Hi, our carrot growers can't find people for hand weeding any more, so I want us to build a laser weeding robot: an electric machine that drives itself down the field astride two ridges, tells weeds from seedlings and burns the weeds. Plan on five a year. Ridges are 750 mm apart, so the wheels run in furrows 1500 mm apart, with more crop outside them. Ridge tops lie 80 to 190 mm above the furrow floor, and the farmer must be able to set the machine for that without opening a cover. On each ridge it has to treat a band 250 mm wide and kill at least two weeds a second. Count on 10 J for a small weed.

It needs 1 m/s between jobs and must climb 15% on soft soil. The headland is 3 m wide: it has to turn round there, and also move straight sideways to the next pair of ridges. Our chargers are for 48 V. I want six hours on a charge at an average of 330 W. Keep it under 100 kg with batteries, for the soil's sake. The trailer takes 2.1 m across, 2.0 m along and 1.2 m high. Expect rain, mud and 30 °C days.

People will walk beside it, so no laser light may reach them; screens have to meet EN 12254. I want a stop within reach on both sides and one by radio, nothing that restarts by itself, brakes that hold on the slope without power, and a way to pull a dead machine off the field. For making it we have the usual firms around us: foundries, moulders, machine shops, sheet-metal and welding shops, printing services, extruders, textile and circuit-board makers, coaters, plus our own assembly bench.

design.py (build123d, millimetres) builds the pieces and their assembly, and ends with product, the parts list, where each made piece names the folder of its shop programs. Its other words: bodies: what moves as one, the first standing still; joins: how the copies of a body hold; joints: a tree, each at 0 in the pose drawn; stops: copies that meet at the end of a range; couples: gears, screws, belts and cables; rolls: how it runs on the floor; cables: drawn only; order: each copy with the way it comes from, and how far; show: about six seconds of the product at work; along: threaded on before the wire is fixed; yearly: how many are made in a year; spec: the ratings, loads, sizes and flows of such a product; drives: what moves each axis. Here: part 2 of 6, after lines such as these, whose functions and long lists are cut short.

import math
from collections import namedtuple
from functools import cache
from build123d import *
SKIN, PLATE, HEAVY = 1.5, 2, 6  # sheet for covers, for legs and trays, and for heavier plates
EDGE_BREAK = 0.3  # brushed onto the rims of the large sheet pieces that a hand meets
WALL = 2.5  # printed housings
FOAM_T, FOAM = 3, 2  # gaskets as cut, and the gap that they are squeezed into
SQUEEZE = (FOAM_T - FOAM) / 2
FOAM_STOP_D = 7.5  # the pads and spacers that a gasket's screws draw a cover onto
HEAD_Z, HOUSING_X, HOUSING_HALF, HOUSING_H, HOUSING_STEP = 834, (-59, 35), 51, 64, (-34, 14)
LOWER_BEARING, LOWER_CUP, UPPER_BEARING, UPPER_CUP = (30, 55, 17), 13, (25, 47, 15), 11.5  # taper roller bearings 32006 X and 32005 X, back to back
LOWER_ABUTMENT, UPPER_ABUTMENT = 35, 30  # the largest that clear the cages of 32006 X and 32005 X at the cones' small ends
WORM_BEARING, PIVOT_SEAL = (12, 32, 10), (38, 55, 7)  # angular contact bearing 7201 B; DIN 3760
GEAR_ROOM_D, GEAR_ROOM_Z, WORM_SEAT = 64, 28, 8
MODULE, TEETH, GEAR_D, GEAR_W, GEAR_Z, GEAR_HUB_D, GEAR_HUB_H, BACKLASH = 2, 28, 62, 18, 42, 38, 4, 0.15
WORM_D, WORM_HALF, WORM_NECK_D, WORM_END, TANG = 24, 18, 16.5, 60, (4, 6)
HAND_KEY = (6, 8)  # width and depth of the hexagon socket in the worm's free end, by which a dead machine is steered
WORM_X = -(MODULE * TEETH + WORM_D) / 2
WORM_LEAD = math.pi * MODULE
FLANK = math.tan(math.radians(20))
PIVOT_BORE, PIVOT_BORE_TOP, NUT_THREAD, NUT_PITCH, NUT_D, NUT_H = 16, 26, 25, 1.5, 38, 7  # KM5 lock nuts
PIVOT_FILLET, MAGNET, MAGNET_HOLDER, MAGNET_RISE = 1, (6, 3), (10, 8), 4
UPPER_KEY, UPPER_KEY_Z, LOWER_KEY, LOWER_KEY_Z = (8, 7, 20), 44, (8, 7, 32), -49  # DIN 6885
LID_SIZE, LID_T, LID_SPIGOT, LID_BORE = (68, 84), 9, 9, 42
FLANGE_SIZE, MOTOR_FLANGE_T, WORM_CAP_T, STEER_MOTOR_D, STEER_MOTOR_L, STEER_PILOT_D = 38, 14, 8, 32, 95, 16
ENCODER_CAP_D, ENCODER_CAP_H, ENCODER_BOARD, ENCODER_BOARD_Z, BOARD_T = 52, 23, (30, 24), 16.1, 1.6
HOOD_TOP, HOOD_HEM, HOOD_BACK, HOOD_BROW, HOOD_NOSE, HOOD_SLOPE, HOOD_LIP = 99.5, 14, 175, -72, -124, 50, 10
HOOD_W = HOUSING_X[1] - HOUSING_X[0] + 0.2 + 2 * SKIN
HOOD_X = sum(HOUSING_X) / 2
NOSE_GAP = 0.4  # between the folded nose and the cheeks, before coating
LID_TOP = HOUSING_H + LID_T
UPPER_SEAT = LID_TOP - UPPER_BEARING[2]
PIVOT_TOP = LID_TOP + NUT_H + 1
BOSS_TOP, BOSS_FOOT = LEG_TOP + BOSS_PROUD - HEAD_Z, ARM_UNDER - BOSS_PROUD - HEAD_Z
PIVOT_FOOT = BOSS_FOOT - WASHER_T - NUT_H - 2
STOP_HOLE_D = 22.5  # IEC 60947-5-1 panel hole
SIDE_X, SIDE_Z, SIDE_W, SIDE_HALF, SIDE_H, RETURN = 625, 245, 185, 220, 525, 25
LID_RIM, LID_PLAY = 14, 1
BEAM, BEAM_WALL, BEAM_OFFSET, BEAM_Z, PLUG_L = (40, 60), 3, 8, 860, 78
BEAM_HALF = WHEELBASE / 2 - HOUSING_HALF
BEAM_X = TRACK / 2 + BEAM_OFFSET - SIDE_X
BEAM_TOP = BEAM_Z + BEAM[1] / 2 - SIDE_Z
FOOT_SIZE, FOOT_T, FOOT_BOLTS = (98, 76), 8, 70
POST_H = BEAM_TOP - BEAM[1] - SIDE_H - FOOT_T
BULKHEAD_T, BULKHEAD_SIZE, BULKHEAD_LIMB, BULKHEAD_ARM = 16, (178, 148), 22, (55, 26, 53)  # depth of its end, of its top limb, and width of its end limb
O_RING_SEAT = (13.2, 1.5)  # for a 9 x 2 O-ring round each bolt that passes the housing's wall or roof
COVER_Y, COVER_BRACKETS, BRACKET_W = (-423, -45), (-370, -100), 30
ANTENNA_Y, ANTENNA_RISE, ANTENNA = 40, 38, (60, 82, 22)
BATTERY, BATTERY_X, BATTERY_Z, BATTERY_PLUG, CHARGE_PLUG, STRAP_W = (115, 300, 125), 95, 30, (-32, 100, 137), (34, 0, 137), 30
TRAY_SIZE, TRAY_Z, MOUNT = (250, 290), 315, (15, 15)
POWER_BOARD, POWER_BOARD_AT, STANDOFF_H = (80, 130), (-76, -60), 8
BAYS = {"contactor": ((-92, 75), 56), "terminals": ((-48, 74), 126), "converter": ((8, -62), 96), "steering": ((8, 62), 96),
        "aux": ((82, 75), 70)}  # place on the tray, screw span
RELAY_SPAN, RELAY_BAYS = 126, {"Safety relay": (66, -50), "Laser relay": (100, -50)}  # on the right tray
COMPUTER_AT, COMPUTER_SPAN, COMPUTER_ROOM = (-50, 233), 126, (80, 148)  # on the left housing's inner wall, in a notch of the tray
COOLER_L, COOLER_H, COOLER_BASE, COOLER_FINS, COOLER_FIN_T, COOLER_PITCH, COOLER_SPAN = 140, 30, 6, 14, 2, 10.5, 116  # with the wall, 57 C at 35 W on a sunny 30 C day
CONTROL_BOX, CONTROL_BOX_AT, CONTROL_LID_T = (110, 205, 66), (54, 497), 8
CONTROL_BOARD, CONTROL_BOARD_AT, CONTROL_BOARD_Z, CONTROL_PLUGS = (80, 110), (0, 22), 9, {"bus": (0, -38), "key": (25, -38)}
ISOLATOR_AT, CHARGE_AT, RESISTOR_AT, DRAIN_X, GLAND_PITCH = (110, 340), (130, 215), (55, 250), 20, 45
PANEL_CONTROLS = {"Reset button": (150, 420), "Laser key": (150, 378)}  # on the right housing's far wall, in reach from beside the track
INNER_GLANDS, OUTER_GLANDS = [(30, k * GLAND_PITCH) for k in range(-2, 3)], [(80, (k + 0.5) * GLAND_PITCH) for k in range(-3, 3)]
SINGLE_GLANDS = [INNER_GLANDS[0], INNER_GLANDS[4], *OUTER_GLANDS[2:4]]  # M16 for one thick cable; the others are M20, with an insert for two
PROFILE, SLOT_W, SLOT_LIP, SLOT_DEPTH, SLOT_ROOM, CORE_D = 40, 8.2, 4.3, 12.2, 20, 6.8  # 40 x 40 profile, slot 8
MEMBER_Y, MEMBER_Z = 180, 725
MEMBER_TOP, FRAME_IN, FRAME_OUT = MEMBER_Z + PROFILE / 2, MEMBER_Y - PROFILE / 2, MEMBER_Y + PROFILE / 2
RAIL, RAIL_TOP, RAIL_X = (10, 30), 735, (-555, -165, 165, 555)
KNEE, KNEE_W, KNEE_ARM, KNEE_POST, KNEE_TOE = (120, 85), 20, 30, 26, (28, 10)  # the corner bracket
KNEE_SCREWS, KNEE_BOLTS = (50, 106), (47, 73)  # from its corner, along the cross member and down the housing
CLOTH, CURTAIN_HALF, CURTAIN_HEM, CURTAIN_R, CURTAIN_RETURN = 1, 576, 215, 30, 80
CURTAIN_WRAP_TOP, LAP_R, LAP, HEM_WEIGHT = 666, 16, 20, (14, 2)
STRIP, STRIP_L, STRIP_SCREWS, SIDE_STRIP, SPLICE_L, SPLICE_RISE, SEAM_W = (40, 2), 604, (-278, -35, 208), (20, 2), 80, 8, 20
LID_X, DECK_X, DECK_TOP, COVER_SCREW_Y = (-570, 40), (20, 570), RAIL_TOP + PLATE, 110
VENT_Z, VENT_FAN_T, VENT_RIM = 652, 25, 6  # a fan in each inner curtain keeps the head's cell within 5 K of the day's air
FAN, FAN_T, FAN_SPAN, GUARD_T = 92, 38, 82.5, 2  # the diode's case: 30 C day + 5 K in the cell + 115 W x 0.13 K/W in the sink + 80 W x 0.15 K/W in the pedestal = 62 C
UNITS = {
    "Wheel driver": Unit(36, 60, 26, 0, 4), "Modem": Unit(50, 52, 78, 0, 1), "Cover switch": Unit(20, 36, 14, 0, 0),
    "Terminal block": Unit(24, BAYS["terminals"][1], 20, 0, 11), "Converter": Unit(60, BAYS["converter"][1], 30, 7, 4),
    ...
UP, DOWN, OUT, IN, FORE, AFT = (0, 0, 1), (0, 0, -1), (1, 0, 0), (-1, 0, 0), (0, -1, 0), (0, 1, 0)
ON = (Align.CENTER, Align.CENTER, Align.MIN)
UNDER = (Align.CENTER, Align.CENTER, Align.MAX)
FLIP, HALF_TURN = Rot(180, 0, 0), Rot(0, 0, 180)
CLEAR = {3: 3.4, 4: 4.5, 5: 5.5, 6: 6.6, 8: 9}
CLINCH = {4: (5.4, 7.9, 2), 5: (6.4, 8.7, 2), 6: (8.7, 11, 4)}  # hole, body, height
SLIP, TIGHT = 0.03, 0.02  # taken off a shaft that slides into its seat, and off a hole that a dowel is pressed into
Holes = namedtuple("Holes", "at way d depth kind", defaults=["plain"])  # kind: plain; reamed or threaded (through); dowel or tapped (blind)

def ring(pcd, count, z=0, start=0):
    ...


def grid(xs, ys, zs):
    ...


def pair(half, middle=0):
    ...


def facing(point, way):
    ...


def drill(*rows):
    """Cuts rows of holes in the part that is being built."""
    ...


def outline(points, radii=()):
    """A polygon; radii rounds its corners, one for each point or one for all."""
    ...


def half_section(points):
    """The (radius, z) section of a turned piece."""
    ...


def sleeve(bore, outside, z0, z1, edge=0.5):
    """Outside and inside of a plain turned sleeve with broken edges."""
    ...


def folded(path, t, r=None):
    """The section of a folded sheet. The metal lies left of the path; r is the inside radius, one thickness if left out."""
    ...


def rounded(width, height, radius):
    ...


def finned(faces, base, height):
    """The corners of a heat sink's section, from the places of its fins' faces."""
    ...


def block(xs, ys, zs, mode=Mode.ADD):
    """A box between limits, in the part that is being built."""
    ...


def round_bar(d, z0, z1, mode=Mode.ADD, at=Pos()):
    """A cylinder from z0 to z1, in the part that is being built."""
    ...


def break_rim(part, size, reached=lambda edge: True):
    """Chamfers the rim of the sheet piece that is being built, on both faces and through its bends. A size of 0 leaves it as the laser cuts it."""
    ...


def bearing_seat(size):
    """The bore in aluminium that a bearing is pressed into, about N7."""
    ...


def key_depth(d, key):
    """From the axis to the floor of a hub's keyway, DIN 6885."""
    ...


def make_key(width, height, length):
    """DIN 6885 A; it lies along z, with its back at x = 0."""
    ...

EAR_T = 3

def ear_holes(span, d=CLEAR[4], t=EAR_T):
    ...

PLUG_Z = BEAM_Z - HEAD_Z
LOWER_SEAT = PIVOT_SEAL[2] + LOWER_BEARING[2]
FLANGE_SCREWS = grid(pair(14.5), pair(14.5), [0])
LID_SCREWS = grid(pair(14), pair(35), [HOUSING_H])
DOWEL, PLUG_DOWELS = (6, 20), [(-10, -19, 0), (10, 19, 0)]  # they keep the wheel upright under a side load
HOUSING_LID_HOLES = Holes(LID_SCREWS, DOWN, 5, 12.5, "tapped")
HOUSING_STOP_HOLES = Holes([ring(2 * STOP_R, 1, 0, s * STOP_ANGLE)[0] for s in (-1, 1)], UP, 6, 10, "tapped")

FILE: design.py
HOUSING_END_HOLES = {s: [Holes([(WORM_X + x, s * HOUSING_HALF, GEAR_Z + z) for x, z, _ in FLANGE_SCREWS], (0, -s, 0), 4, 12.5, "tapped"),
                         *(Holes([(BEAM_OFFSET, s * HOUSING_HALF, z)], (0, -s, 0), 8, depth, "tapped") for z, depth in zip(pair(13, PLUG_Z), (15, 13.5))),
                         Holes([(BEAM_OFFSET + x, s * HOUSING_HALF, PLUG_Z - s * y) for x, y, _ in PLUG_DOWELS], (0, -s, 0), DOWEL[0] + TIGHT, DOWEL[1] / 2 + 1, "dowel")]
                         for s in (-1, 1)}
HOOD_SCREW_Y, HOOD_SCREW_Z = pair(25), 22
HOUSING_HOOD_HOLES = [Holes(grid([x], HOOD_SCREW_Y, [HOOD_SCREW_Z]), way, 4, 8, "tapped") for x, way in zip(HOUSING_X, (OUT, IN))]
HOUSING_HOLES = [HOUSING_LID_HOLES, HOUSING_STOP_HOLES, *HOUSING_END_HOLES[-1], *HOUSING_END_HOLES[1], *HOUSING_HOOD_HOLES]
WORM_BORE, LOWER_BORE, UPPER_BORE = map(bearing_seat, (WORM_BEARING, LOWER_BEARING, UPPER_BEARING))
WORM_SEATS = {s: facing((WORM_X, s * HOUSING_HALF, GEAR_Z), (0, s, 0)) for s in (-1, 1)}


def lead_in(d, mouth):
    """Chamfers the mouth of a bore in the part that is being built; the place's z points out of the bore."""
    with Locations(mouth):
        Cone(d / 2, d / 2 + 0.5, 0.5, align=UNDER, mode=Mode.SUBTRACT)


@cache
def make_steering_housing():
    """Both ends are alike, so that one housing serves all four corners."""
    with BuildPart() as part:
        extrude(Pos(HOOD_X, 0) * rounded(HOUSING_X[1] - HOUSING_X[0], 2 * HOUSING_HALF, 1), amount=HOUSING_H)
        block((HOUSING_X[0], HOUSING_STEP[0]), pair(HOUSING_HALF), (0, HOUSING_STEP[1]), Mode.SUBTRACT)
        round_bar(LOWER_BORE, 0, LOWER_SEAT, Mode.SUBTRACT)
        round_bar(LOWER_BEARING[1] - 6, LOWER_SEAT, GEAR_ROOM_Z, Mode.SUBTRACT)
        round_bar(GEAR_ROOM_D, GEAR_ROOM_Z, HOUSING_H, Mode.SUBTRACT)
        round_bar(WORM_BORE, -2 * HOUSING_HALF, 0, Mode.SUBTRACT, WORM_SEATS[1])  # the bearings stop on the worm's shoulders, and the caps on the bearings; shims that set the end play are left out
        for seat in WORM_SEATS.values():
            lead_in(WORM_BORE, seat)
        lead_in(LOWER_BORE, FLIP)
        lead_in(GEAR_ROOM_D, Pos(0, 0, HOUSING_H))
        drill(*HOUSING_HOLES)
    return part.part


ENCODER_CAP_SCREWS = grid(pair(29.5), [0], [LID_TOP])
LID_HOLES = [Holes([(x, y, LID_TOP) for x, y, _ in LID_SCREWS], DOWN, CLEAR[5], LID_T), Holes(ENCODER_CAP_SCREWS, DOWN, 3, 7, "tapped")]
LID_SPIGOT_D = GEAR_ROOM_D - 0.06


@cache
def make_housing_lid():
    with BuildPart() as part:
        extrude(Pos(0, 0, HOUSING_H) * rounded(*LID_SIZE, 8), amount=LID_T)
        round_bar(LID_SPIGOT_D, HOUSING_H - LID_SPIGOT, HOUSING_H)
        round_bar(LID_BORE, HOUSING_H - LID_SPIGOT, UPPER_SEAT, Mode.SUBTRACT)
        round_bar(UPPER_BORE, UPPER_SEAT, LID_TOP, Mode.SUBTRACT)
        lead_in(UPPER_BORE, Pos(0, 0, LID_TOP))
        drill(*LID_HOLES)
    return part.part


GEAR_FOOT, GEAR_TOP = GEAR_Z - GEAR_W / 2, GEAR_Z + GEAR_W / 2 + GEAR_HUB_H
PIVOT_OUTSIDE = [(NUT_THREAD / 2 - 1, PIVOT_FOOT), (NUT_THREAD / 2, PIVOT_FOOT + 1), (NUT_THREAD / 2, BOSS_FOOT + 1), (LOWER_BEARING[0] / 2 - 1, BOSS_FOOT + 1),
                 ((LOWER_BEARING[0] - SLIP) / 2, BOSS_FOOT + 2), ((LOWER_BEARING[0] - SLIP) / 2, BOSS_TOP),
                 (PIVOT_SEAL[0] / 2, BOSS_TOP), (PIVOT_SEAL[0] / 2, PIVOT_SEAL[2] - 1.5), (PIVOT_SEAL[0] / 2 - 0.5, PIVOT_SEAL[2]), (LOWER_BEARING[0] / 2, PIVOT_SEAL[2]),
                 (LOWER_BEARING[0] / 2, GEAR_FOOT - 1.5), (LOWER_BEARING[0] / 2 - 1, GEAR_FOOT - 0.5),
                 (UPPER_BEARING[0] / 2, GEAR_FOOT - 0.5), (UPPER_BEARING[0] / 2, PIVOT_TOP - 1), (UPPER_BEARING[0] / 2 - 1, PIVOT_TOP)]
PIVOT_RELIEFS = [(NUT_THREAD - 2.2, BOSS_FOOT - 2, BOSS_FOOT + 1), (NUT_THREAD - 2.2, LID_TOP - 3, LID_TOP)]
PIVOT_THREADS = [(PIVOT_FOOT, PIVOT_RELIEFS[0][1]), (PIVOT_TOP, PIVOT_RELIEFS[1][2])]
PIVOT_KEYS = [(LOWER_KEY, Pos(LOWER_BEARING[0] / 2 - 4, 0, LOWER_KEY_Z)), (UPPER_KEY, Pos(UPPER_BEARING[0] / 2 - 4, 0, UPPER_KEY_Z))]
PIVOT_ROOTS = [((LOWER_BEARING[0] - SLIP) / 2, BOSS_TOP), (LOWER_BEARING[0] / 2, PIVOT_SEAL[2])]  # the shoulders that carry the leg's moment
HOLDER_POCKET = Holes([(0, 0, PIVOT_TOP)], DOWN, MAGNET_HOLDER[0] + 0.1, MAGNET_HOLDER[1] - MAGNET_RISE)
MAGNET_POCKET = Holes([(0, 0, MAGNET_HOLDER[1])], DOWN, MAGNET[0] + 0.1, MAGNET[1])


@cache
def make_pivot():
    with BuildPart() as part:
        section = [(0, PIVOT_FOOT), *PIVOT_OUTSIDE, (0, PIVOT_TOP)]
        revolve(Plane.XZ * outline(section, [PIVOT_FILLET * (corner in PIVOT_ROOTS) for corner in section]), Axis.Z)
        for d, z0, z1 in PIVOT_RELIEFS:
            revolve(half_section([(d / 2, z0), (d / 2 + 5, z0), (d / 2 + 5, z1), (d / 2, z1)]), Axis.Z, mode=Mode.SUBTRACT)
        round_bar(PIVOT_BORE, PIVOT_FOOT, PIVOT_BORE_TOP, Mode.SUBTRACT)
        for size, place in PIVOT_KEYS:
            add(place * make_key(*size), mode=Mode.SUBTRACT)
        drill(HOLDER_POCKET)
    return part.part


@cache
def make_magnet_holder():
    """It keeps the encoder's magnet clear of the pivot's steel."""
    with BuildPart() as part:
        round_bar(MAGNET_HOLDER[0], 0, MAGNET_HOLDER[1])
        drill(MAGNET_POCKET)
    return part.part


@cache
def make_encoder_magnet():
    with BuildPart() as part:
        round_bar(MAGNET[0], 0, MAGNET[1])
    return part.part


@cache
def make_lock_nut():
    with BuildPart() as part:
        round_bar(NUT_D, 0, NUT_H)
        round_bar(NUT_THREAD, 0, NUT_H, Mode.SUBTRACT)
        with PolarLocations(NUT_D / 2, 4):
            Box(4, 5, NUT_H, align=ON, mode=Mode.SUBTRACT)
    return part.part


LOWER_SPACER = sleeve(LOWER_BEARING[0] + 0.2, LOWER_ABUTMENT, LOWER_SEAT, GEAR_FOOT, 0.3)
UPPER_SPACER = sleeve(UPPER_BEARING[0] + 0.2, UPPER_ABUTMENT, GEAR_TOP, UPPER_SEAT, 0.3)  # faced or shimmed at assembly to set the bearings' preload


@cache
def make_lower_spacer():
    with BuildPart() as part:
        revolve(half_section(LOWER_SPACER[0] + LOWER_SPACER[1][::-1]), Axis.Z)
    return part.part


@cache
def make_upper_spacer():
    with BuildPart() as part:
        revolve(half_section(UPPER_SPACER[0] + UPPER_SPACER[1][::-1]), Axis.Z)
    return part.part


WORM_ROOT_R, WORM_TIP_R = WORM_D / 2 - 1.25 * MODULE, WORM_D / 2 + MODULE
WORM_GAP = WORM_LEAD / 2 - 2.5 * MODULE * FLANK  # the groove's width at its root
GEAR_OUTSIDE = [(GEAR_D / 2, GEAR_FOOT), (GEAR_D / 2, GEAR_FOOT + GEAR_W), (GEAR_HUB_D / 2, GEAR_FOOT + GEAR_W), (GEAR_HUB_D / 2, GEAR_TOP - 0.5),
                (GEAR_HUB_D / 2 - 0.5, GEAR_TOP)]
GEAR_INSIDE = sleeve(UPPER_BEARING[0] + SLIP, GEAR_HUB_D, GEAR_FOOT, GEAR_TOP)[1]


def tooth_gap(h):
    """What the worm's thread sweeps out of the wheel, with backlash and root clearance, in the plane h above the worm's axis."""
    centres, pitch_r = -WORM_X, MODULE * TEETH / 2
    root, rim = centres - math.sqrt((WORM_TIP_R + MODULE / 4) ** 2 - h**2), GEAR_D / 2 + 0.2

    def flank(r, side):
        reach, angles = math.acos(root / r), []
        for angle in (reach * k / 20 for k in range(-20, 21)):
            across = centres - r * math.cos(angle)
            half = WORM_LEAD / 4 + BACKLASH / 2 + (WORM_D / 2 - math.hypot(across, h)) * FLANK
            along = WORM_LEAD * math.atan2(h, across) / math.tau + side * half
            angles.append(angle - (r * math.sin(angle) - along) / pitch_r)
        angle = max(angles) if side > 0 else min(angles)
        return (r * math.cos(angle), r * math.sin(angle), GEAR_Z + h)

    lower, upper = ([flank(root + (rim - root) * k / 4, side) for k in range(5)] for side in (-1, 1))
    with BuildLine() as section:
        Spline(*lower)
        Line(lower[-1], upper[-1])
        Spline(*upper[::-1])
        Line(upper[0], lower[0])
    return Face(section.wire())


@cache
def make_worm_wheel():
    """Throated, so that its teeth wrap round the worm and bear along lines; a tooth lies on the x axis."""
    with BuildPart() as gap:
        loft([tooth_gap((GEAR_W / 2 + 0.5) * k / 3) for k in range(-3, 4)])
    with BuildPart() as part:
        with BuildSketch(Plane.XZ):
            add(outline(GEAR_OUTSIDE + GEAR_INSIDE[::-1]))
            with Locations((-WORM_X, GEAR_Z)):
                Circle(WORM_D / 2 - MODULE, mode=Mode.SUBTRACT)
        revolve(axis=Axis.Z)
        with PolarLocations(0, TEETH, 180 / TEETH):
            add(gap.part, mode=Mode.SUBTRACT)
        block((0, key_depth(UPPER_BEARING[0], UPPER_KEY)), pair(UPPER_KEY[0] / 2), (GEAR_FOOT, GEAR_TOP), Mode.SUBTRACT)
    return part.part


WORM_SHOULDER = HOUSING_HALF - WORM_SEAT
WORM_TAIL = -WORM_SHOULDER - WORM_BEARING[2]
JOURNAL_R = (WORM_BEARING[0] + TIGHT / 2) / 2  # k5
WORM_OUTSIDE = [(JOURNAL_R - 0.5, WORM_TAIL), (JOURNAL_R, WORM_TAIL + 0.5), (JOURNAL_R, -WORM_SHOULDER), (WORM_NECK_D / 2, -WORM_SHOULDER),
                (WORM_NECK_D / 2, -WORM_HALF - 2), (WORM_TIP_R, 2 - WORM_HALF),
                (WORM_TIP_R, WORM_HALF - 2), (WORM_NECK_D / 2, WORM_HALF + 2), (WORM_NECK_D / 2, WORM_SHOULDER), (JOURNAL_R, WORM_SHOULDER), (JOURNAL_R, WORM_END - 0.5),
                (JOURNAL_R - 0.5, WORM_END)]


@cache
def make_worm():
    """Single start, right hand; a groove crosses the +x side at z = 0."""
    over = WORM_TIP_R + 0.5
    flare = (over - WORM_ROOT_R) * FLANK
    with BuildPart() as groove:
        sweep(half_section([(WORM_ROOT_R, -WORM_GAP / 2), (over, -WORM_GAP / 2 - flare), (over, WORM_GAP / 2 + flare), (WORM_ROOT_R, WORM_GAP / 2)]),
              Edge.make_helix(WORM_LEAD, WORM_LEAD, WORM_D / 2), is_frenet=True)
    with BuildPart() as part:
        revolve(half_section([(0, WORM_TAIL), *WORM_OUTSIDE, (0, WORM_END)]), Axis.Z)
        with BuildSketch(Plane.XY.offset(WORM_TAIL)):
            RegularPolygon(HAND_KEY[0] / 2, 6, major_radius=False)
        extrude(amount=HAND_KEY[1], mode=Mode.SUBTRACT)
        round_bar(HAND_KEY[0] + 0.1, WORM_TAIL, WORM_TAIL + HAND_KEY[1] + 3, Mode.SUBTRACT)  # drilled before the hexagon is broached
        for turn in range(-4, 4):
            add(Pos(0, 0, turn * WORM_LEAD) * groove.part, mode=Mode.SUBTRACT)
        block(pair(WORM_D / 2), pair(TANG[0] / 2), (WORM_END - TANG[1], WORM_END), Mode.SUBTRACT)
    return part.part


BEARING_PROUD = WORM_BEARING[2] - WORM_SEAT
FLANGE_RECESSES = [(WORM_BEARING[1] + 0.05, BEARING_PROUD), (22, BEARING_PROUD + 1)]  # pilot on the bearing's outer ring, relief for its inner ring
WORM_CAP_HOLES = [Holes(FLANGE_SCREWS, UP, CLEAR[4], WORM_CAP_T)]
HAND_HOLE = Holes([(0, 0, WORM_CAP_T)], DOWN, 9, WORM_CAP_T)  # the hand key passes it
MOTOR_FLANGE_HOLES = [Holes(FLANGE_SCREWS, UP, CLEAR[4], MOTOR_FLANGE_T), Holes(ring(26, 4), UP, CLEAR[3], MOTOR_FLANGE_T)]
MOTOR_SCREW_SINKS = Holes(ring(26, 4), UP, 6, MOTOR_FLANGE_T - 5)
STEER_MOTOR_HOLES = Holes(ring(26, 4), UP, 3, 6, "threaded")


@cache
def make_worm_cap():
    with BuildPart() as part:
        extrude(rounded(FLANGE_SIZE, FLANGE_SIZE, 4), amount=WORM_CAP_T)
        for d, depth in FLANGE_RECESSES:
            round_bar(d, 0, depth, Mode.SUBTRACT)
        drill(*WORM_CAP_HOLES, HAND_HOLE)
    return part.part


@cache
def make_worm_plug():
    """It shuts the hole for the hand key, and ends short of the worm."""
    with BuildPart() as part:
        round_bar(HAND_HOLE.d + 0.3, FLANGE_RECESSES[1][1] - WORM_CAP_T, 0)
        round_bar(HAND_HOLE.d + 5, 0, 2)
    return part.part


@cache
def make_motor_flange():
    with BuildPart() as part:
        extrude(rounded(FLANGE_SIZE, FLANGE_SIZE, 4), amount=MOTOR_FLANGE_T)
        for d, depth in [*FLANGE_RECESSES, (STEER_PILOT_D, MOTOR_FLANGE_T)]:
            round_bar(d, 0, depth, Mode.SUBTRACT)
        drill(*MOTOR_FLANGE_HOLES, MOTOR_SCREW_SINKS)
    return part.part


@cache
def make_steering_motor():
    """Gearbox and motor; the flange is z = 0."""
    with BuildPart() as part:
        round_bar(STEER_PILOT_D - SLIP, -2, 0)
        round_bar(STEER_MOTOR_D, 0, 38)
        round_bar(STEER_MOTOR_D - 2, 38, STEER_MOTOR_L)
        block(pair(7), pair(4), (STEER_MOTOR_L, STEER_MOTOR_L + 6))  # socket
        round_bar(8.1, -2, 20, Mode.SUBTRACT)
        drill(STEER_MOTOR_HOLES)
    return part.part


@cache
def make_steering_shaft():
    tip = WORM_END - HOUSING_HALF - MOTOR_FLANGE_T
    with BuildPart() as part:
        round_bar(8, tip - TANG[1] + 0.5, 19.9)
        for s in (-1, 1):
            block(pair(5), (s * (TANG[0] - 0.05) / 2, s * 5), (tip - TANG[1], tip + 0.5), Mode.SUBTRACT)
    return part.part


PLUG = (BEAM[0] - 2 * BEAM_WALL - 0.4, BEAM[1] - 2 * BEAM_WALL - 0.4)
PLUG_SCREWS, PLUG_PINS, PIN_D = (26, 54), (10, 70), 6  # the screws draw it against the beam's wall, and the pins carry the leg's moment
PLUG_HOLES = [Holes(grid([0], pair(13), [PLUG_L]), DOWN, CLEAR[8], PLUG_L), Holes(grid([PLUG[0] / 2], [0], PLUG_SCREWS), IN, 8, 16, "tapped"),
              Holes(PLUG_DOWELS, UP, DOWEL[0] - TIGHT, DOWEL[1] / 2, "dowel"), Holes(grid([PLUG[0] / 2], [0], PLUG_PINS), IN, PIN_D, PLUG[0])]


@cache
def make_beam_plug():
    with BuildPart() as part:
        extrude(rounded(*PLUG, 4), amount=PLUG_L)
        chamfer(part.edges().group_by(Axis.Z)[-1], 1)
        drill(*PLUG_HOLES)
    return part.part


@cache
def make_spring_pin():
    """ISO 8752, as it sits in its hole."""
    with BuildPart() as part:
        round_bar(PIN_D + 0.06, -BEAM[0], 0)
        chamfer(part.edges().filter_by(GeomType.CIRCLE), 0.6)
        round_bar(PIN_D - 2.4, -BEAM[0], 0, Mode.SUBTRACT)
        block((0, PIN_D), pair(0.25), (-BEAM[0], 0), Mode.SUBTRACT)
    return part.part


@cache
def make_tow_eye():
    """DIN 580 M8; its ring lies in the x-z plane."""
    with BuildPart() as part:
        round_bar(8, -13, 0)
        round_bar(20, 0, 6)
        with Locations(Pos(0, 0, 18) * Rot(90, 0, 0)):
            Torus(14, 3.5)
    return part.part


ENCODER_SCREWS = Holes(grid(pair(11.5), [0], [ENCODER_BOARD_Z]), UP, 1.7, 5.4)
ENCODER_LEAD_Z = 13
ENCODER_LEAD_HOLE = Holes([(0, ENCODER_CAP_D / 2, ENCODER_LEAD_Z)], FORE, 9, 8)  # the board's plug passes it


@cache
def make_encoder_bush():
    """Split, and pushed into the cap round the lead, which it grips."""
    with BuildPart() as part:
        round_bar(ENCODER_LEAD_HOLE.d + 0.3, -5, 0)
        round_bar(ENCODER_LEAD_HOLE.d + 3, 0, 2)
        round_bar(4, -5, 2, Mode.SUBTRACT)
    return part.part


@cache
def make_encoder_cap():
    with BuildPart() as part:
        round_bar(ENCODER_CAP_D, 0, ENCODER_CAP_H)
        fillet(part.edges().group_by(Axis.Z)[-1], 3)
        extrude(rounded(LID_SIZE[0], 12, 4), amount=3)
        round_bar(LID_BORE, 0, ENCODER_CAP_H - WALL, Mode.SUBTRACT)
        for x, y, z in ENCODER_SCREWS.at:
            round_bar(6, z, ENCODER_CAP_H - 1, at=Pos(x, y))
        drill(ENCODER_SCREWS, Holes([(x, y, 0) for x, y, _ in ENCODER_CAP_SCREWS], UP, CLEAR[3], 3), ENCODER_LEAD_HOLE)
    return part.part


def board_holes(size, inset=4, middle=()):
    return grid(pair(size[0] / 2 - inset), (*pair(size[1] / 2 - inset), *middle), [0])


ENCODER_BOARD_HOLES = Holes([(x, y, 0) for x, y, _ in ENCODER_SCREWS.at], UP, 2.4, BOARD_T)


@cache
def make_encoder_board():
    with BuildPart() as part:
        extrude(rounded(*ENCODER_BOARD, 3), amount=BOARD_T)
        drill(ENCODER_BOARD_HOLES)
    return part.part


NOSE_FOOT = HOOD_TOP - (HOOD_BROW - HOOD_NOSE) * math.tan(math.radians(HOOD_SLOPE))
STOP_SEAT = Pos(0, (HOOD_BROW + HOOD_NOSE) / 2, (HOOD_TOP + NOSE_FOOT) / 2) * Rot(HOOD_SLOPE, 0, 0)
HOOD_HOLES = [Holes(grid([s * HOOD_W / 2], HOOD_SCREW_Y, [HOOD_SCREW_Z]), (-s, 0, 0), CLEAR[4], SKIN) for s in (-1, 1)]


def hood_section():
    return Plane.XZ * folded([(HOOD_W / 2, HOOD_HEM), (HOOD_W / 2, HOOD_TOP), (-HOOD_W / 2, HOOD_TOP), (-HOOD_W / 2, HOOD_HEM)], SKIN)


@cache
def make_hood(edge=EDGE_BREAK):
    """The nose points to -y. It lies on the cheeks and has a lip, to bear a blow on the stop button."""
    brow, inner, half = HOOD_BROW + 4, HOOD_W / 2 - 2 * SKIN, math.hypot(HOOD_BROW - HOOD_NOSE, HOOD_TOP - NOSE_FOOT) / 2
    under = lambda along, depth: tuple((STOP_SEAT * Pos(0, along, -depth)).position)[1:]
    cheek = [(brow, HOOD_HEM), (brow, HOOD_TOP - 2 * SKIN), (HOOD_BROW - 2, HOOD_TOP - 2 * SKIN), under(half - 8, SKIN + NOSE_GAP), under(-half, SKIN + NOSE_GAP),
             (HOOD_NOSE + 24, HOOD_HEM)]
    with BuildPart() as part:
        extrude(Pos(0, brow) * hood_section(), amount=HOOD_BACK - brow, dir=AFT)
        extrude(Plane.YZ * folded([(brow, HOOD_TOP), (HOOD_BROW, HOOD_TOP), (HOOD_NOSE, NOSE_FOOT), under(-half, HOOD_LIP)], SKIN), amount=inner, both=True)
        with Locations(STOP_SEAT * Pos(0, -2.5)):
            Box(HOOD_W, 2 * half - 15, SKIN, align=UNDER)
        for x in (-HOOD_W / 2, HOOD_W / 2 - SKIN):
            extrude(Plane.YZ.offset(x) * outline(cheek, [0, 0, 0, 0, 3, 3]), amount=SKIN)
        break_rim(part, edge, lambda rim: not math.isclose(rim.center().Y, brow))  # all but the ends of the two bend reliefs
        drill(*HOOD_HOLES)
    return part.part


@cache
def make_stop_hood(edge=EDGE_BREAK):
    with BuildPart() as part:
        add(make_hood(edge))
        round_bar(STOP_HOLE_D, -2 * SKIN, SKIN, Mode.SUBTRACT, STOP_SEAT)
    return part.part


CLIP_EYE = (-16, 0, 7)


@cache
def make_cable_clip():
    """Rubber-lined P-clip on an M8 screw; the cable runs along y."""
    with BuildPart() as part:
        block((CLIP_EYE[0], 8), pair(6), (0, 2))
        round_bar(13, -6, 6, at=Pos(CLIP_EYE) * Rot(90, 0, 0))
        round_bar(7.5, -6, 6, Mode.SUBTRACT, Pos(CLIP_EYE) * Rot(90, 0, 0))
        round_bar(8.4, 0, 2, Mode.SUBTRACT)
    return part.part


# ======== Side unit

BEAM_HOLES = [Holes(grid([BEAM[0] / 2], [s * (BEAM_HALF - y) for s in (-1, 1) for y in ys], [0]), IN, d, depth)
              for ys, d, depth in ((PLUG_SCREWS, CLEAR[8], BEAM_WALL), (PLUG_PINS, PIN_D, BEAM[0]))]
POST_VENT = [Holes([(BEAM[0] / 2, 0, POST_H / 2)], IN, 4, BEAM_WALL)]


@cache
def make_beam():
    with BuildPart() as part:
        extrude(Plane.XZ * rounded(*BEAM, 2 * BEAM_WALL), amount=BEAM_HALF, both=True)
        extrude(Plane.XZ * rounded(BEAM[0] - 2 * BEAM_WALL, BEAM[1] - 2 * BEAM_WALL, BEAM_WALL), amount=BEAM_HALF, both=True, mode=Mode.SUBTRACT)
        drill(*BEAM_HOLES)
    return part.part


@cache
def make_beam_post():
    with BuildPart() as part:
        extrude(rounded(*BEAM, 2 * BEAM_WALL), amount=POST_H)
        extrude(rounded(BEAM[0] - 2 * BEAM_WALL, BEAM[1] - 2 * BEAM_WALL, BEAM_WALL), amount=POST_H, mode=Mode.SUBTRACT)
        drill(*POST_VENT)
    return part.part

FOOT_HOLES = Holes(grid(pair(FOOT_BOLTS / 2), [0], [0]), UP, CLEAR[8], FOOT_T)


@cache
def make_beam_foot():
    with BuildPart() as part:
        extrude(rounded(*FOOT_SIZE, 8), amount=FOOT_T)
        drill(FOOT_HOLES)
    return part.part


COVER_RISE = HEAD_Z + HOOD_TOP - SKIN - SIDE_Z - BEAM_TOP
COVER_X = HOOD_X - BEAM_OFFSET  # the cover's middle, from the beam's
COVER_NUT = Holes([(COVER_X, 0, COVER_RISE)], DOWN, CLINCH[5][0], PLATE)
ANTENNA_SPAN = 68
ANTENNA_NUTS = Holes(grid([COVER_X], pair(ANTENNA_SPAN / 2), [ANTENNA_RISE]), DOWN, CLINCH[4][0], PLATE)


def step_section(rise, reach, foot):
    """A Z whose foot lies on the beam and whose top reaches inward."""
    return Plane.XZ * folded([(foot + 16, PLATE), (foot + PLATE, PLATE), (foot + PLATE, rise), (reach, rise)], PLATE)


@cache
def make_cover_bracket():
    with BuildPart() as part:
        extrude(step_section(COVER_RISE, COVER_X - 11, -4), amount=BRACKET_W / 2, both=True)
        drill(COVER_NUT)
    return part.part


@cache
def make_antenna_bracket():
    with BuildPart() as part:
        extrude(step_section(ANTENNA_RISE, COVER_X - 34, -4), amount=ANTENNA[1] / 2 + 4, both=True)
        drill(ANTENNA_NUTS)
    return part.part


@cache
def make_antenna():
    width, length, height = ANTENNA
    with BuildPart() as part:
        extrude(rounded(width, 58, 12), amount=height)
        fillet(part.edges().group_by(Axis.Z)[-1], 8)
        extrude(rounded(20, length, 6), amount=EAR_T)
        drill(ear_holes(ANTENNA_SPAN))
    return part.part


@cache
def make_beam_cover(edge=EDGE_BREAK):
    """Carries the hood's section on to the middle of the machine."""
    with BuildPart() as part:
        extrude(Pos(0, COVER_Y[0]) * hood_section(), amount=COVER_Y[1] - COVER_Y[0], dir=AFT)
        break_rim(part, edge)
        drill(Holes(grid([0], COVER_BRACKETS, [HOOD_TOP]), DOWN, CLEAR[5], SKIN))
    return part.part


LID_NUT_Y, LID_NUT_Z, LID_SPACER_D = SIDE_HALF - 14, 15, 10
SHELL_NUTS = Holes(grid([SIDE_W], pair(LID_NUT_Y), [LID_NUT_Z + 15, SIDE_H / 2, SIDE_H - LID_NUT_Z - 15]), IN, CLINCH[5][0], SKIN)
END_NUT = Holes([(SIDE_W, 0, LID_NUT_Z)], IN, CLINCH[5][0], PLATE)
LID_SCREW_HOLES = Holes([(SIDE_W + FOAM + SKIN, y, z) for _, y, z in SHELL_NUTS.at + grid([0], [0], [LID_NUT_Z, SIDE_H - LID_NUT_Z])], IN, CLEAR[5], FOAM_T + SKIN)
MEMBER_HOLES = Holes(grid([0], pair(MEMBER_Y), [MEMBER_Z - SIDE_Z]), OUT, CLEAR[8], SKIN + BULKHEAD_LIMB)
KNEE_BOLT_Z = [MEMBER_Z - SIDE_Z - PROFILE / 2 - down for down in KNEE_BOLTS]
KNEE_BOLT_HOLES = Holes(grid([0], pair(MEMBER_Y), KNEE_BOLT_Z), OUT, CLEAR[8], SKIN)
MOUNT_HOLES = Holes(grid([0], pair(TRAY_SIZE[1] / 2 - 10), pair(TRAY_SIZE[0] / 2 - 10, TRAY_Z)), OUT, CLEAR[4], SKIN)
CONTROL_SEAT = Pos(CONTROL_BOX_AT[0], -SIDE_HALF, CONTROL_BOX_AT[1]) * Rot(90, 0, 0)
CONTROL_LEAD, CONTROL_SEAL, CONTROL_SEAL_W = (0, -60, 0), (82, 50), 4
CONTROL_SCREWS = Holes(grid(pair(28), pair(12, CONTROL_LEAD[1]), [2 * WALL]), DOWN, CLEAR[4], 2 * WALL)
CONTROL_NUTS = Holes([tuple((CONTROL_SEAT * Pos(x, y)).position) for x, y, _ in CONTROL_SCREWS.at], AFT, CLINCH[4][0], SKIN)
CONTROL_LEAD_HOLE = Holes([tuple((CONTROL_SEAT * Pos(CONTROL_LEAD)).position)], AFT, 22, SKIN)
COMPUTER_SEAT, COOLER_SEAT = Pos(SKIN, *COMPUTER_AT) * Rot(0, 90, 0), Pos(0, *COMPUTER_AT) * Rot(0, -90, 0)
COMPUTER_HOLES = Holes(grid([SKIN], pair(COMPUTER_SPAN / 2, COMPUTER_AT[0]), [COMPUTER_AT[1]]), IN, CLEAR[4], SKIN)
COOLER_HOLES = Holes(grid([SKIN], [COMPUTER_AT[0]], pair(COOLER_SPAN / 2, COMPUTER_AT[1])), IN, CLEAR[4], SKIN)


def end_seat(at, end):
    """A place on the outside of an end wall."""
    return facing((at[0], end * SIDE_HALF, at[1]), (0, end, 0))


def resistor_studs(end):
    return Holes(grid([RESISTOR_AT[0]], [end * SIDE_HALF], pair(UNITS["Brake resistor"].span / 2, RESISTOR_AT[1])), (0, -end, 0), 4, SKIN)


def pierce_far_wall(end):
    """Holes for the isolator, the charge socket and the brake resistor's studs, in the shell that is being built."""
    for at in (ISOLATOR_AT, CHARGE_AT):
        round_bar(STOP_HOLE_D, -SKIN, 0, Mode.SUBTRACT, end_seat(at, end))
    drill(resistor_studs(end))


@cache
def make_plain_shell(edge=EDGE_BREAK):
    with BuildPart() as part:
        extrude(folded([(SIDE_W, SIDE_HALF - RETURN), (SIDE_W, SIDE_HALF), (0, SIDE_HALF), (0, -SIDE_HALF), (SIDE_W, -SIDE_HALF), (SIDE_W, RETURN - SIDE_HALF)], SKIN),
                amount=SIDE_H)
        break_rim(part, edge)
        drill(SHELL_NUTS, MEMBER_HOLES, KNEE_BOLT_HOLES, MOUNT_HOLES)
    return part.part


@cache
def make_left_shell(edge=EDGE_BREAK):
    with BuildPart() as part:
        add(make_plain_shell(edge))
        pierce_far_wall(-1)
        drill(COMPUTER_HOLES, COOLER_HOLES)
    return part.part


@cache
def make_right_shell(edge=EDGE_BREAK):
    with BuildPart() as part:
        add(make_plain_shell(edge))
        pierce_far_wall(1)
        for at in PANEL_CONTROLS.values():
            round_bar(STOP_HOLE_D, -SKIN, 0, Mode.SUBTRACT, end_seat(at, 1))
        drill(CONTROL_NUTS, CONTROL_LEAD_HOLE)
    return part.part


COOLER_FACES = [y for k in range(COOLER_FINS) for y in pair(COOLER_FIN_T / 2, (k - (COOLER_FINS - 1) / 2) * COOLER_PITCH)]
COOLER_OUTLINE = finned(COOLER_FACES, COOLER_BASE, COOLER_H)
COOLER_THREADS = Holes(grid([0], pair(COMPUTER_SPAN / 2), [0]) + grid(pair(COOLER_SPAN / 2), [0], [0]), UP, 4, COOLER_BASE, "threaded")


@cache
def make_computer_sink():
    """It stands outside the wall, in the shade, with its fins upright. The computer's screws clamp the wall between the two, with paste on both faces."""
    with BuildPart() as part:
        extrude(Plane.YZ * outline(COOLER_OUTLINE), amount=COOLER_L / 2, both=True)
        drill(COOLER_THREADS)
    return part.part


@cache
def make_housing_end():
    inside, opening = SIDE_HALF - SKIN, SIDE_HALF - RETURN - 0.2
    with BuildPart() as part:
        extrude(outline([(SKIN, -inside), (SIDE_W - 8, -inside), (SIDE_W - 8, inside), (SKIN, inside)], [SKIN, 0, 0, SKIN]), amount=PLATE)
        extrude(Plane.XZ * folded([(SIDE_W - 8, 0), (SIDE_W, 0), (SIDE_W, RETURN)], PLATE), amount=opening, both=True)
        for s in (-1, 1):
            block((SIDE_W - 8, SIDE_W - SKIN), (s * (opening + PLATE), s * (inside - SKIN)), (0, PLATE))
        drill(END_NUT)
    return part.part


DRAIN = Holes([(DRAIN_X, 0, 0)], UP, 12.3, PLATE)


@cache
def make_housing_floor():
    with BuildPart() as part:
        add(make_housing_end())
        drill(DRAIN)
    return part.part


TOP_SEAT = Pos(0, 0, SIDE_H) * FLIP
TOP_GLANDS = Holes([(x, y, 0) for x, y in SINGLE_GLANDS], UP, 16.3, PLATE)
TWIN_GLANDS = Holes([(x, y, 0) for x, y in INNER_GLANDS + OUTER_GLANDS if (x, y) not in SINGLE_GLANDS], UP, 20.3, PLATE)


@cache
def make_housing_top():
    """The floor's shape, upside down, with holes for the beam's feet and the glands."""
    with BuildPart() as part:
        add(make_housing_end())
        drill(TOP_GLANDS, TWIN_GLANDS, Holes(grid(pair(FOOT_BOLTS / 2, BEAM_X), pair(MEMBER_Y), [0]), UP, CLEAR[8], PLATE))
    return part.part


@cache
def make_side_gasket():
    with BuildPart() as part:
        plane = Plane.YZ.offset(SIDE_W - SQUEEZE) * Pos(0, SIDE_H / 2)
        extrude(plane * rounded(2 * SIDE_HALF - 8, SIDE_H - 8, 6), amount=FOAM_T)
        extrude(plane * rounded(2 * (SIDE_HALF - RETURN), SIDE_H - 2 * RETURN, 6), amount=FOAM_T, mode=Mode.SUBTRACT)
        drill(LID_SCREW_HOLES._replace(d=LID_SPACER_D))
    return part.part


@cache
def make_side_lid(edge=EDGE_BREAK):
    """All four edges are folded over the housing, against rain and to keep it flat on its gasket."""
    x, reach = SIDE_W + FOAM + SKIN, LID_PLAY + SKIN
    with BuildPart() as part:
        extrude(Plane.XZ * folded([(x - LID_RIM, -reach), (x, -reach), (x, SIDE_H + reach), (x - LID_RIM, SIDE_H + reach)], SKIN), amount=SIDE_HALF - 2, both=True)
        extrude(Pos(0, 0, 2) * folded([(x - LID_RIM, -SIDE_HALF - reach), (x, -SIDE_HALF - reach), (x, SIDE_HALF + reach), (x - LID_RIM, SIDE_HALF + reach)], SKIN),
                amount=SIDE_H - 4)
        for y in pair(MEMBER_Y + 10):
            block((x - LID_RIM, x - 5.5), pair(FOOT_SIZE[1] / 2 + 12, y), (SIDE_H, SIDE_H + 3), Mode.SUBTRACT)
        break_rim(part, edge)
        drill(LID_SCREW_HOLES)
    return part.part


BULKHEAD_TOP, BULKHEAD_FOOT = SIDE_H - PLATE, SIDE_H - PLATE - BULKHEAD_SIZE[1]
BULKHEAD_OUTLINE = [(SKIN, BULKHEAD_TOP - 4), (SKIN, BULKHEAD_FOOT), (SKIN + BULKHEAD_LIMB + 2.5, BULKHEAD_FOOT), (BULKHEAD_SIZE[0], BULKHEAD_TOP - BULKHEAD_ARM[0]),
                    (BULKHEAD_SIZE[0], BULKHEAD_TOP), (SKIN + 4, BULKHEAD_TOP)]
BULKHEAD_WINDOW = [(SKIN + BULKHEAD_LIMB, BULKHEAD_TOP - BULKHEAD_ARM[1]), (SKIN + BULKHEAD_LIMB, BULKHEAD_FOOT + 15),
                   (BULKHEAD_SIZE[0] - BULKHEAD_ARM[2], BULKHEAD_TOP - BULKHEAD_ARM[0] - 16), (BULKHEAD_SIZE[0] - BULKHEAD_ARM[2], BULKHEAD_TOP - BULKHEAD_ARM[1])]
BULKHEAD_WINDOW_R = 8
BULKHEAD_ROOF_HOLES = Holes(grid(pair(FOOT_BOLTS / 2, BEAM_X), [0], [BULKHEAD_TOP]), DOWN, 8, 17, "tapped")
BULKHEAD_WALL_HOLES = [Holes(grid([SKIN], [0], KNEE_BOLT_Z), OUT, 8, 14.5, "tapped"), Holes([(SKIN, 0, MEMBER_Z - SIDE_Z)], OUT, CLEAR[8], BULKHEAD_LIMB)]
BULKHEAD_KEY_HOLE = Holes([(BULKHEAD_SIZE[0], 0, MEMBER_Z - SIDE_Z)], IN, CLEAR[8], BULKHEAD_ARM[2])  # the key reaches the cross member's screw through it
O_RING_SEATS = [row._replace(d=O_RING_SEAT[0], depth=O_RING_SEAT[1], kind="plain") for row in (BULKHEAD_ROOF_HOLES, *BULKHEAD_WALL_HOLES)]


@cache
def make_bulkhead():
    """A triangle in the housing's top corner, in line with the bolts of the cross member, its bracket and the beam's foot, so that the skin carries none of their moment."""
    with BuildPart() as part:
        extrude(Plane.XZ * outline(BULKHEAD_OUTLINE), amount=BULKHEAD_T / 2, both=True)
        extrude(Plane.XZ * outline(BULKHEAD_WINDOW, BULKHEAD_WINDOW_R), amount=BULKHEAD_T / 2, both=True, mode=Mode.SUBTRACT)
        drill(BULKHEAD_ROOF_HOLES, *BULKHEAD_WALL_HOLES, BULKHEAD_KEY_HOLE, *O_RING_SEATS)
    return part.part


STRAP_FOOT, BATTERY_LIP, PAD_L = 30, 11, 40
STRAP_HOLES = Holes(grid([0], pair(BATTERY[1] / 2 + 20), [BATTERY_Z + PLATE]), DOWN, CLEAR[5], PLATE)
STRAP_NUTS = Holes([(x, y, BATTERY_Z) for x, y, _ in STRAP_HOLES.at], DOWN, CLINCH[5][0], PLATE)


def hat_section(half, z0, z1, foot):
    return Plane.YZ * folded([(half + foot, z0 + PLATE), (half, z0 + PLATE), (half, z1), (-half, z1), (-half, z0 + PLATE), (-half - foot, z0 + PLATE)], PLATE)


@cache
def make_battery_tray():
    """A bridge on the floor, with a lip at each side of the battery."""
    half, lip = BATTERY[0] / 2 - 4, BATTERY[0] / 2 + 0.4
    with BuildPart() as part:
        extrude(hat_section(BATTERY[1] / 2 + 38, PLATE, BATTERY_Z, 16), amount=half, both=True)
        extrude(Plane.XZ * folded([(lip, BATTERY_Z + BATTERY_LIP), (lip, BATTERY_Z), (-lip, BATTERY_Z), (-lip, BATTERY_Z + BATTERY_LIP)], PLATE), amount=60, both=True)
        drill(STRAP_NUTS, Holes(grid([0], (-100, 0, 100), [BATTERY_Z]), DOWN, 70, PLATE))
    return part.part


@cache
def make_battery_strap():
    with BuildPart() as part:
        extrude(hat_section(BATTERY[1] / 2 + PLATE + 0.5, BATTERY_Z, BATTERY_Z + BATTERY[2] + FOAM + PLATE, STRAP_FOOT), amount=STRAP_W / 2, both=True)
        drill(STRAP_HOLES)
    return part.part


@cache
def make_battery_pad():
    with BuildPart() as part:
        extrude(rounded(STRAP_W, PAD_L, 2), amount=FOAM_T)
    return part.part


@cache
def make_battery():
    with BuildPart() as part:
        extrude(rounded(*BATTERY[:2], 8), amount=BATTERY[2])
        fillet(part.edges().group_by(Axis.Z)[0] + part.edges().group_by(Axis.Z)[-1], 3)
        block(pair(11, BATTERY_PLUG[0]), pair(18, BATTERY_PLUG[1]), (BATTERY[2], BATTERY_PLUG[2]))  # locking plug
        block(pair(8, CHARGE_PLUG[0]), pair(12, CHARGE_PLUG[1]), (BATTERY[2], CHARGE_PLUG[2]))
        extrude(Pos(0, 0, 70) * folded([(BATTERY[0] / 2, 60), (BATTERY[0] / 2 + 24, 60), (BATTERY[0] / 2 + 24, -60), (BATTERY[0] / 2, -60)], 3, 10), amount=25)  # carrying loop
    return part.part


TRAY_SEAT = Pos(SKIN + MOUNT[1], 0, TRAY_Z) * Rot(0, 90, 0)  # its +x points down
TRAY_MOUNT_HOLES = Holes(grid(pair(TRAY_SIZE[0] / 2 - 10), pair(TRAY_SIZE[1] / 2 - 10), [PLATE]), DOWN, CLEAR[4], PLATE)
BAY_NUTS = Holes([(x, y + s * span / 2, PLATE) for (x, y), span in BAYS.values() for s in (-1, 1)], DOWN, CLINCH[4][0], PLATE)
RELAY_NUTS = BAY_NUTS._replace(at=[(x, side, PLATE) for x, y in RELAY_BAYS.values() for side in pair(RELAY_SPAN / 2, y)])
POWER_BOARD_HOLES = Holes(board_holes(POWER_BOARD, middle=[0]), UP, 3.2, BOARD_T)
STANDOFF_HOLES = Holes([(POWER_BOARD_AT[0] + x, POWER_BOARD_AT[1] + y, 0) for x, y, _ in POWER_BOARD_HOLES.at], UP, 4.2, PLATE)


@cache
def make_electronics_tray():
    with BuildPart() as part:
        extrude(rounded(*TRAY_SIZE, 8), amount=PLATE)
        drill(TRAY_MOUNT_HOLES, BAY_NUTS, RELAY_NUTS, STANDOFF_HOLES)
    return part.part


@cache
def make_notched_tray():
    """The left tray, which goes in over the computer."""
    x, y = TRAY_Z - COMPUTER_AT[1], COMPUTER_AT[0]
    with BuildPart() as part:
        extrude(rounded(*TRAY_SIZE, 8), amount=PLATE)
        extrude(Pos(x + COMPUTER_ROOM[0] / 2, y) * rounded(2 * COMPUTER_ROOM[0], COMPUTER_ROOM[1], 6), amount=PLATE, mode=Mode.SUBTRACT)
        drill(TRAY_MOUNT_HOLES, BAY_NUTS, STANDOFF_HOLES)
    return part.part


MOUNT_THREADS = [Holes([(0, 0, 0)], UP, 4, 6, "threaded"), Holes([(0, 0, MOUNT[1])], DOWN, 4, 6, "threaded")]


@cache
def make_rubber_mount():
    with BuildPart() as part:
        round_bar(MOUNT[0], 0, MOUNT[1])
        drill(*MOUNT_THREADS)
    return part.part


@cache
def make_power_board():
    with BuildPart() as part:
        extrude(rounded(*POWER_BOARD, 2), amount=BOARD_T)
        drill(POWER_BOARD_HOLES)
    return part.part


CONTACTOR_STUDS, CONTACTOR_COIL = grid([0], pair(11), [58]), (12, 0, 48)


@cache
def make_contactor():
    span = BAYS["contactor"][1]
    with BuildPart() as part:
        extrude(rounded(22, span + 12, 6), amount=EAR_T)
        round_bar(40, 0, 48)
        for x, y, z in CONTACTOR_STUDS:
            round_bar(8, 0, z, at=Pos(x, y))
        drill(ear_holes(span))
    return part.part


CONTROL_BOARD_HOLES = Holes(board_holes(CONTROL_BOARD), UP, 3.2, BOARD_T)


@cache
def make_control_board():
    with BuildPart() as part:
        extrude(rounded(*CONTROL_BOARD, 2), amount=BOARD_T)
        drill(CONTROL_BOARD_HOLES)
    return part.part


CONTROL_LID_INSERTS = Holes([(x, y, CONTROL_BOX[2]) for x, y, _ in board_holes(CONTROL_BOX, 10)], DOWN, 5, 12)
CONTROL_BOARD_INSERTS = Holes([(CONTROL_BOARD_AT[0] + x, CONTROL_BOARD_AT[1] + y, CONTROL_BOARD_Z) for x, y, _ in CONTROL_BOARD_HOLES.at], DOWN, 4, 6)
KEY_SEAT = facing((0, -CONTROL_BOX[1] / 2, 44), FORE)
SOUND_HOLE = Holes([(-24, -CONTROL_BOX[1] / 2, 20)], AFT, 12.3, WALL)


def seal_section(grow):
    """The frame that seals the control box to the housing, round its screws and its lead."""
    width, length = CONTROL_SEAL
    return Pos(CONTROL_LEAD) * (rounded(width + 2 * grow, length + 2 * grow, 8 + grow) - rounded(width - 2 * (CONTROL_SEAL_W + grow),
            length - 2 * (CONTROL_SEAL_W + grow), 8 - CONTROL_SEAL_W - grow))


@cache
def make_control_seal():
    with BuildPart() as part:
        extrude(seal_section(0), amount=FOAM_T)
    return part.part


@cache
def make_control_box():
    width, length, height = CONTROL_BOX
    with BuildPart() as part:
        extrude(rounded(width, length, 12), amount=height)
        extrude(Pos(0, 0, CONTROL_SCREWS.depth) * rounded(width - 2 * WALL, length - 2 * WALL, 12 - WALL), amount=height, mode=Mode.SUBTRACT)
        for x, y, _ in CONTROL_LID_INSERTS.at:
            round_bar(16, WALL, height, at=Pos(x, y))
        for x, y, z in CONTROL_BOARD_INSERTS.at:
            round_bar(8, WALL, z, at=Pos(x, y))
        extrude(seal_section(0.3), amount=FOAM, mode=Mode.SUBTRACT)
        drill(CONTROL_LID_INSERTS, CONTROL_BOARD_INSERTS, CONTROL_SCREWS, SOUND_HOLE, Holes([CONTROL_LEAD], UP, 28, CONTROL_SCREWS.depth))
        round_bar(STOP_HOLE_D, -WALL, 0, Mode.SUBTRACT, KEY_SEAT)
    return part.part


CONTROL_LID_HOLES = Holes([(x, y, 4) for x, y, _ in CONTROL_LID_INSERTS.at], DOWN, CLEAR[4], 4 + FOAM)


@cache
def make_control_gasket():
    width, length, _ = CONTROL_BOX
    with BuildPart() as part:
        extrude(rounded(width, length, 12), amount=FOAM_T)
        extrude(rounded(width - 14, length - 36, 3), amount=FOAM_T, mode=Mode.SUBTRACT)
        drill(CONTROL_LID_HOLES._replace(d=FOAM_STOP_D + 1))
    return part.part


@cache
def make_control_lid():
    width, length, _ = CONTROL_BOX
    with BuildPart() as part:
        extrude(rounded(width, length, 12), amount=CONTROL_LID_T)
        fillet(part.edges().group_by(Axis.Z)[-1], 5)
        extrude(rounded(width - 14, length - 36, 3), amount=CONTROL_LID_T - 3, mode=Mode.SUBTRACT)
        for x, y, _ in CONTROL_LID_HOLES.at:
            round_bar(FOAM_STOP_D + 1, -FOAM, 0, at=Pos(x, y))
        drill(CONTROL_LID_HOLES, CONTROL_LID_HOLES._replace(way=UP, d=8))
    return part.part


# ======== Central module

SLOT_FLOOR = PROFILE / 2 - SLOT_DEPTH
QUARTER = [(PROFILE / 2, -PROFILE / 2), (PROFILE / 2, -SLOT_W / 2), (PROFILE / 2 - SLOT_LIP, -SLOT_W / 2), (PROFILE / 2 - SLOT_LIP, -SLOT_ROOM / 2),
           (SLOT_FLOOR + 4.6, -SLOT_ROOM / 2), (SLOT_FLOOR, 4.6 - SLOT_ROOM / 2)]
QUARTER = [(PROFILE / 2 - 0.6, 0.6 - PROFILE / 2), (PROFILE / 2, 2 - PROFILE / 2), *QUARTER[1:], *[(x, -y) for x, y in QUARTER[:0:-1]], (PROFILE / 2, PROFILE / 2 - 2)]


def four_ways(points):
    return [[(c * x - s * y, s * x + c * y) for x, y in points] for c, s in ((1, 0), (0, 1), (-1, 0), (0, -1))]


PROFILE_OUTLINE = [point for side in four_ways(QUARTER) for point in side]
PROFILE_VOIDS = four_ways([(12, 12), (18, 12), (18, 17), (17, 18), (12, 18)])
MEMBER_END_HOLES = [Holes([(s * SIDE_X, 0, 0)], (-s, 0, 0), 8, 22, "threaded") for s in (-1, 1)]
MEMBER_RAIL_HOLES = [Holes(grid(RAIL_X, [-PROFILE / 2], [0]), AFT, 9, SLOT_LIP + 1), Holes(grid(RAIL_X, [-SLOT_FLOOR], [0]), AFT, CLEAR[5], 2 * SLOT_FLOOR)]


@cache
def make_cross_member():
    """Its outer face is -y."""
    with BuildPart() as part:
        with BuildSketch(Plane.YZ):
            Polygon(*PROFILE_OUTLINE, align=None)
            for void in PROFILE_VOIDS:
                Polygon(*void, align=None, mode=Mode.SUBTRACT)
            Circle(CORE_D / 2, mode=Mode.SUBTRACT)
        extrude(amount=SIDE_X, both=True)
        drill(*MEMBER_END_HOLES, *MEMBER_RAIL_HOLES)
    return part.part


KNEE_OUTLINE = [(0, 0), (-KNEE[0], 0), (-KNEE[0], -KNEE_TOE[1]), (KNEE_TOE[0] - KNEE[0], -KNEE_TOE[1]), (-KNEE_SCREWS[0] - 20, -KNEE_ARM), (-KNEE_POST, -KNEE_ARM),
                (-KNEE_POST, -KNEE[1]), (0, -KNEE[1])]
KNEE_RADII = [0, 0, 0, 7, 0, 7, 0, 0]
KNEE_HOLES = [Holes([(-KNEE_SCREWS[0], 0, 0)], DOWN, CLEAR[8], KNEE_ARM), Holes([(-KNEE_SCREWS[1], 0, 0)], DOWN, CLEAR[8], KNEE_TOE[1]),
              Holes([(0, 0, -down) for down in KNEE_BOLTS], IN, CLEAR[8], KNEE_POST)]


@cache
def make_corner_bracket():
    """A knee under the cross member; its faces are x = 0 and z = 0."""
    with BuildPart() as part:
        extrude(Plane.XZ * outline(KNEE_OUTLINE, KNEE_RADII), amount=KNEE_W / 2, both=True)
        drill(*KNEE_HOLES)
    return part.part


STRIP_Z, SWITCH_SPAN = -18, UNITS["Cover switch"].span
RAIL_END_HOLES = [Holes([(0, s * FRAME_IN, MEMBER_Z - RAIL_TOP)], (0, -s, 0), 5, 14, "tapped") for s in (-1, 1)]
RAIL_TOP_HOLES = Holes(grid([0], pair(COVER_SCREW_Y), [0]), DOWN, 5, 12, "tapped")
RAIL_STRIP_HOLES = Holes(grid([RAIL[0] / 2], pair(130), [STRIP_Z]), IN, 5, RAIL[0], "threaded")
RAIL_SWITCH_HOLES = Holes(grid([-RAIL[0] / 2], pair(SWITCH_SPAN / 2), [-14]), OUT, 4, RAIL[0], "threaded")
RAIL_HOLES = [*RAIL_END_HOLES, RAIL_TOP_HOLES, RAIL_STRIP_HOLES, RAIL_SWITCH_HOLES]


@cache
def make_rail():
    """Its top is z = 0; a curtain hangs on its +x face."""
    with BuildPart() as part:
        block(pair(RAIL[0] / 2), pair(FRAME_IN), (-RAIL[1], 0))
        drill(*RAIL_HOLES)
    return part.part


SIDE_STRIP_HOLES = Holes([(RAIL[0] / 2 + CLOTH + SIDE_STRIP[1], y, z) for _, y, z in RAIL_STRIP_HOLES.at], IN, CLEAR[5], CLOTH + SIDE_STRIP[1])


@cache
def make_side_curtain():
    """Below the frame a lap at each edge is sewn to the end curtain, so that the six cloths hang as one skirt and none swings into the beam."""
    x, y, foot = RAIL[0] / 2, FRAME_OUT - CLOTH, CURTAIN_HEM + HEM_WEIGHT[0] + 4
    with BuildPart() as part:
        block((x, x + CLOTH), pair(FRAME_IN - 2), (CURTAIN_HEM - RAIL_TOP, -4))
        extrude(Pos(0, 0, foot - RAIL_TOP) * folded([(x - LAP_R - LAP, y), (x, y), (x, -y), (x - LAP_R - LAP, -y)], CLOTH, LAP_R), amount=CURTAIN_WRAP_TOP - 2 - foot)
        drill(SIDE_STRIP_HOLES)
    return part.part


@cache
def make_side_strip():
    with BuildPart() as part:
        extrude(Plane.YZ.offset(RAIL[0] / 2 + CLOTH) * Pos(0, STRIP_Z) * rounded(2 * FRAME_IN - 10, SIDE_STRIP[0], 3), amount=SIDE_STRIP[1])
        drill(SIDE_STRIP_HOLES)
    return part.part


FAN_BORE, FAN_SCREWS = FAN - 4, grid(pair(FAN_SPAN / 2), pair(FAN_SPAN / 2), [0])
VENT_SEAT = Pos(RAIL[0] / 2, 0, VENT_Z - RAIL_TOP) * Rot(0, 90, 0)  # on an inner rail; its z points through the curtain into the head's cell
VENT_HOLES = [Holes([tuple((VENT_SEAT * Pos(p)).position) for p in points], OUT, d, CLOTH + SIDE_STRIP[1]) for points, d in (([(0, 0, 0)], FAN_BORE), (FAN_SCREWS, CLEAR[4]))]


@cache
def make_inner_curtain():
    """Its vent opens into the middle bay, which is curtained too, and lies above the head's window, so that no light of the spot gets out."""
    with BuildPart() as part:
        add(make_side_curtain())
        drill(*VENT_HOLES)
    return part.part


@cache
def make_vent_plate():
    """It clamps an inner curtain to its rail, and carries the fan that blows fresh air into the cell; the air leaves under the hems."""
    half, foot = FAN / 2 + VENT_RIM, VENT_Z - RAIL_TOP - FAN / 2 - VENT_RIM
    with BuildPart() as part:
        add(make_side_strip())
        extrude(Plane.YZ.offset(RAIL[0] / 2 + CLOTH) * outline([(-half, STRIP_Z), (-half, foot), (half, foot), (half, STRIP_Z)], [0, 6, 6, 0]), amount=SIDE_STRIP[1])
        drill(*VENT_HOLES)
    return part.part


STRIP_MIDDLE = STRIP_L / 2 + 1
STRIP_HOLES = Holes(grid(STRIP_SCREWS, [0], [STRIP[1]]), DOWN, CLEAR[5], STRIP[1])
STRIP_SEATS = [Pos(s * STRIP_MIDDLE, -FRAME_OUT - CLOTH, MEMBER_Z) * Rot(90, 0, 0) * Rot(0, 0, 90 - 90 * s) for s in (-1, 1)]
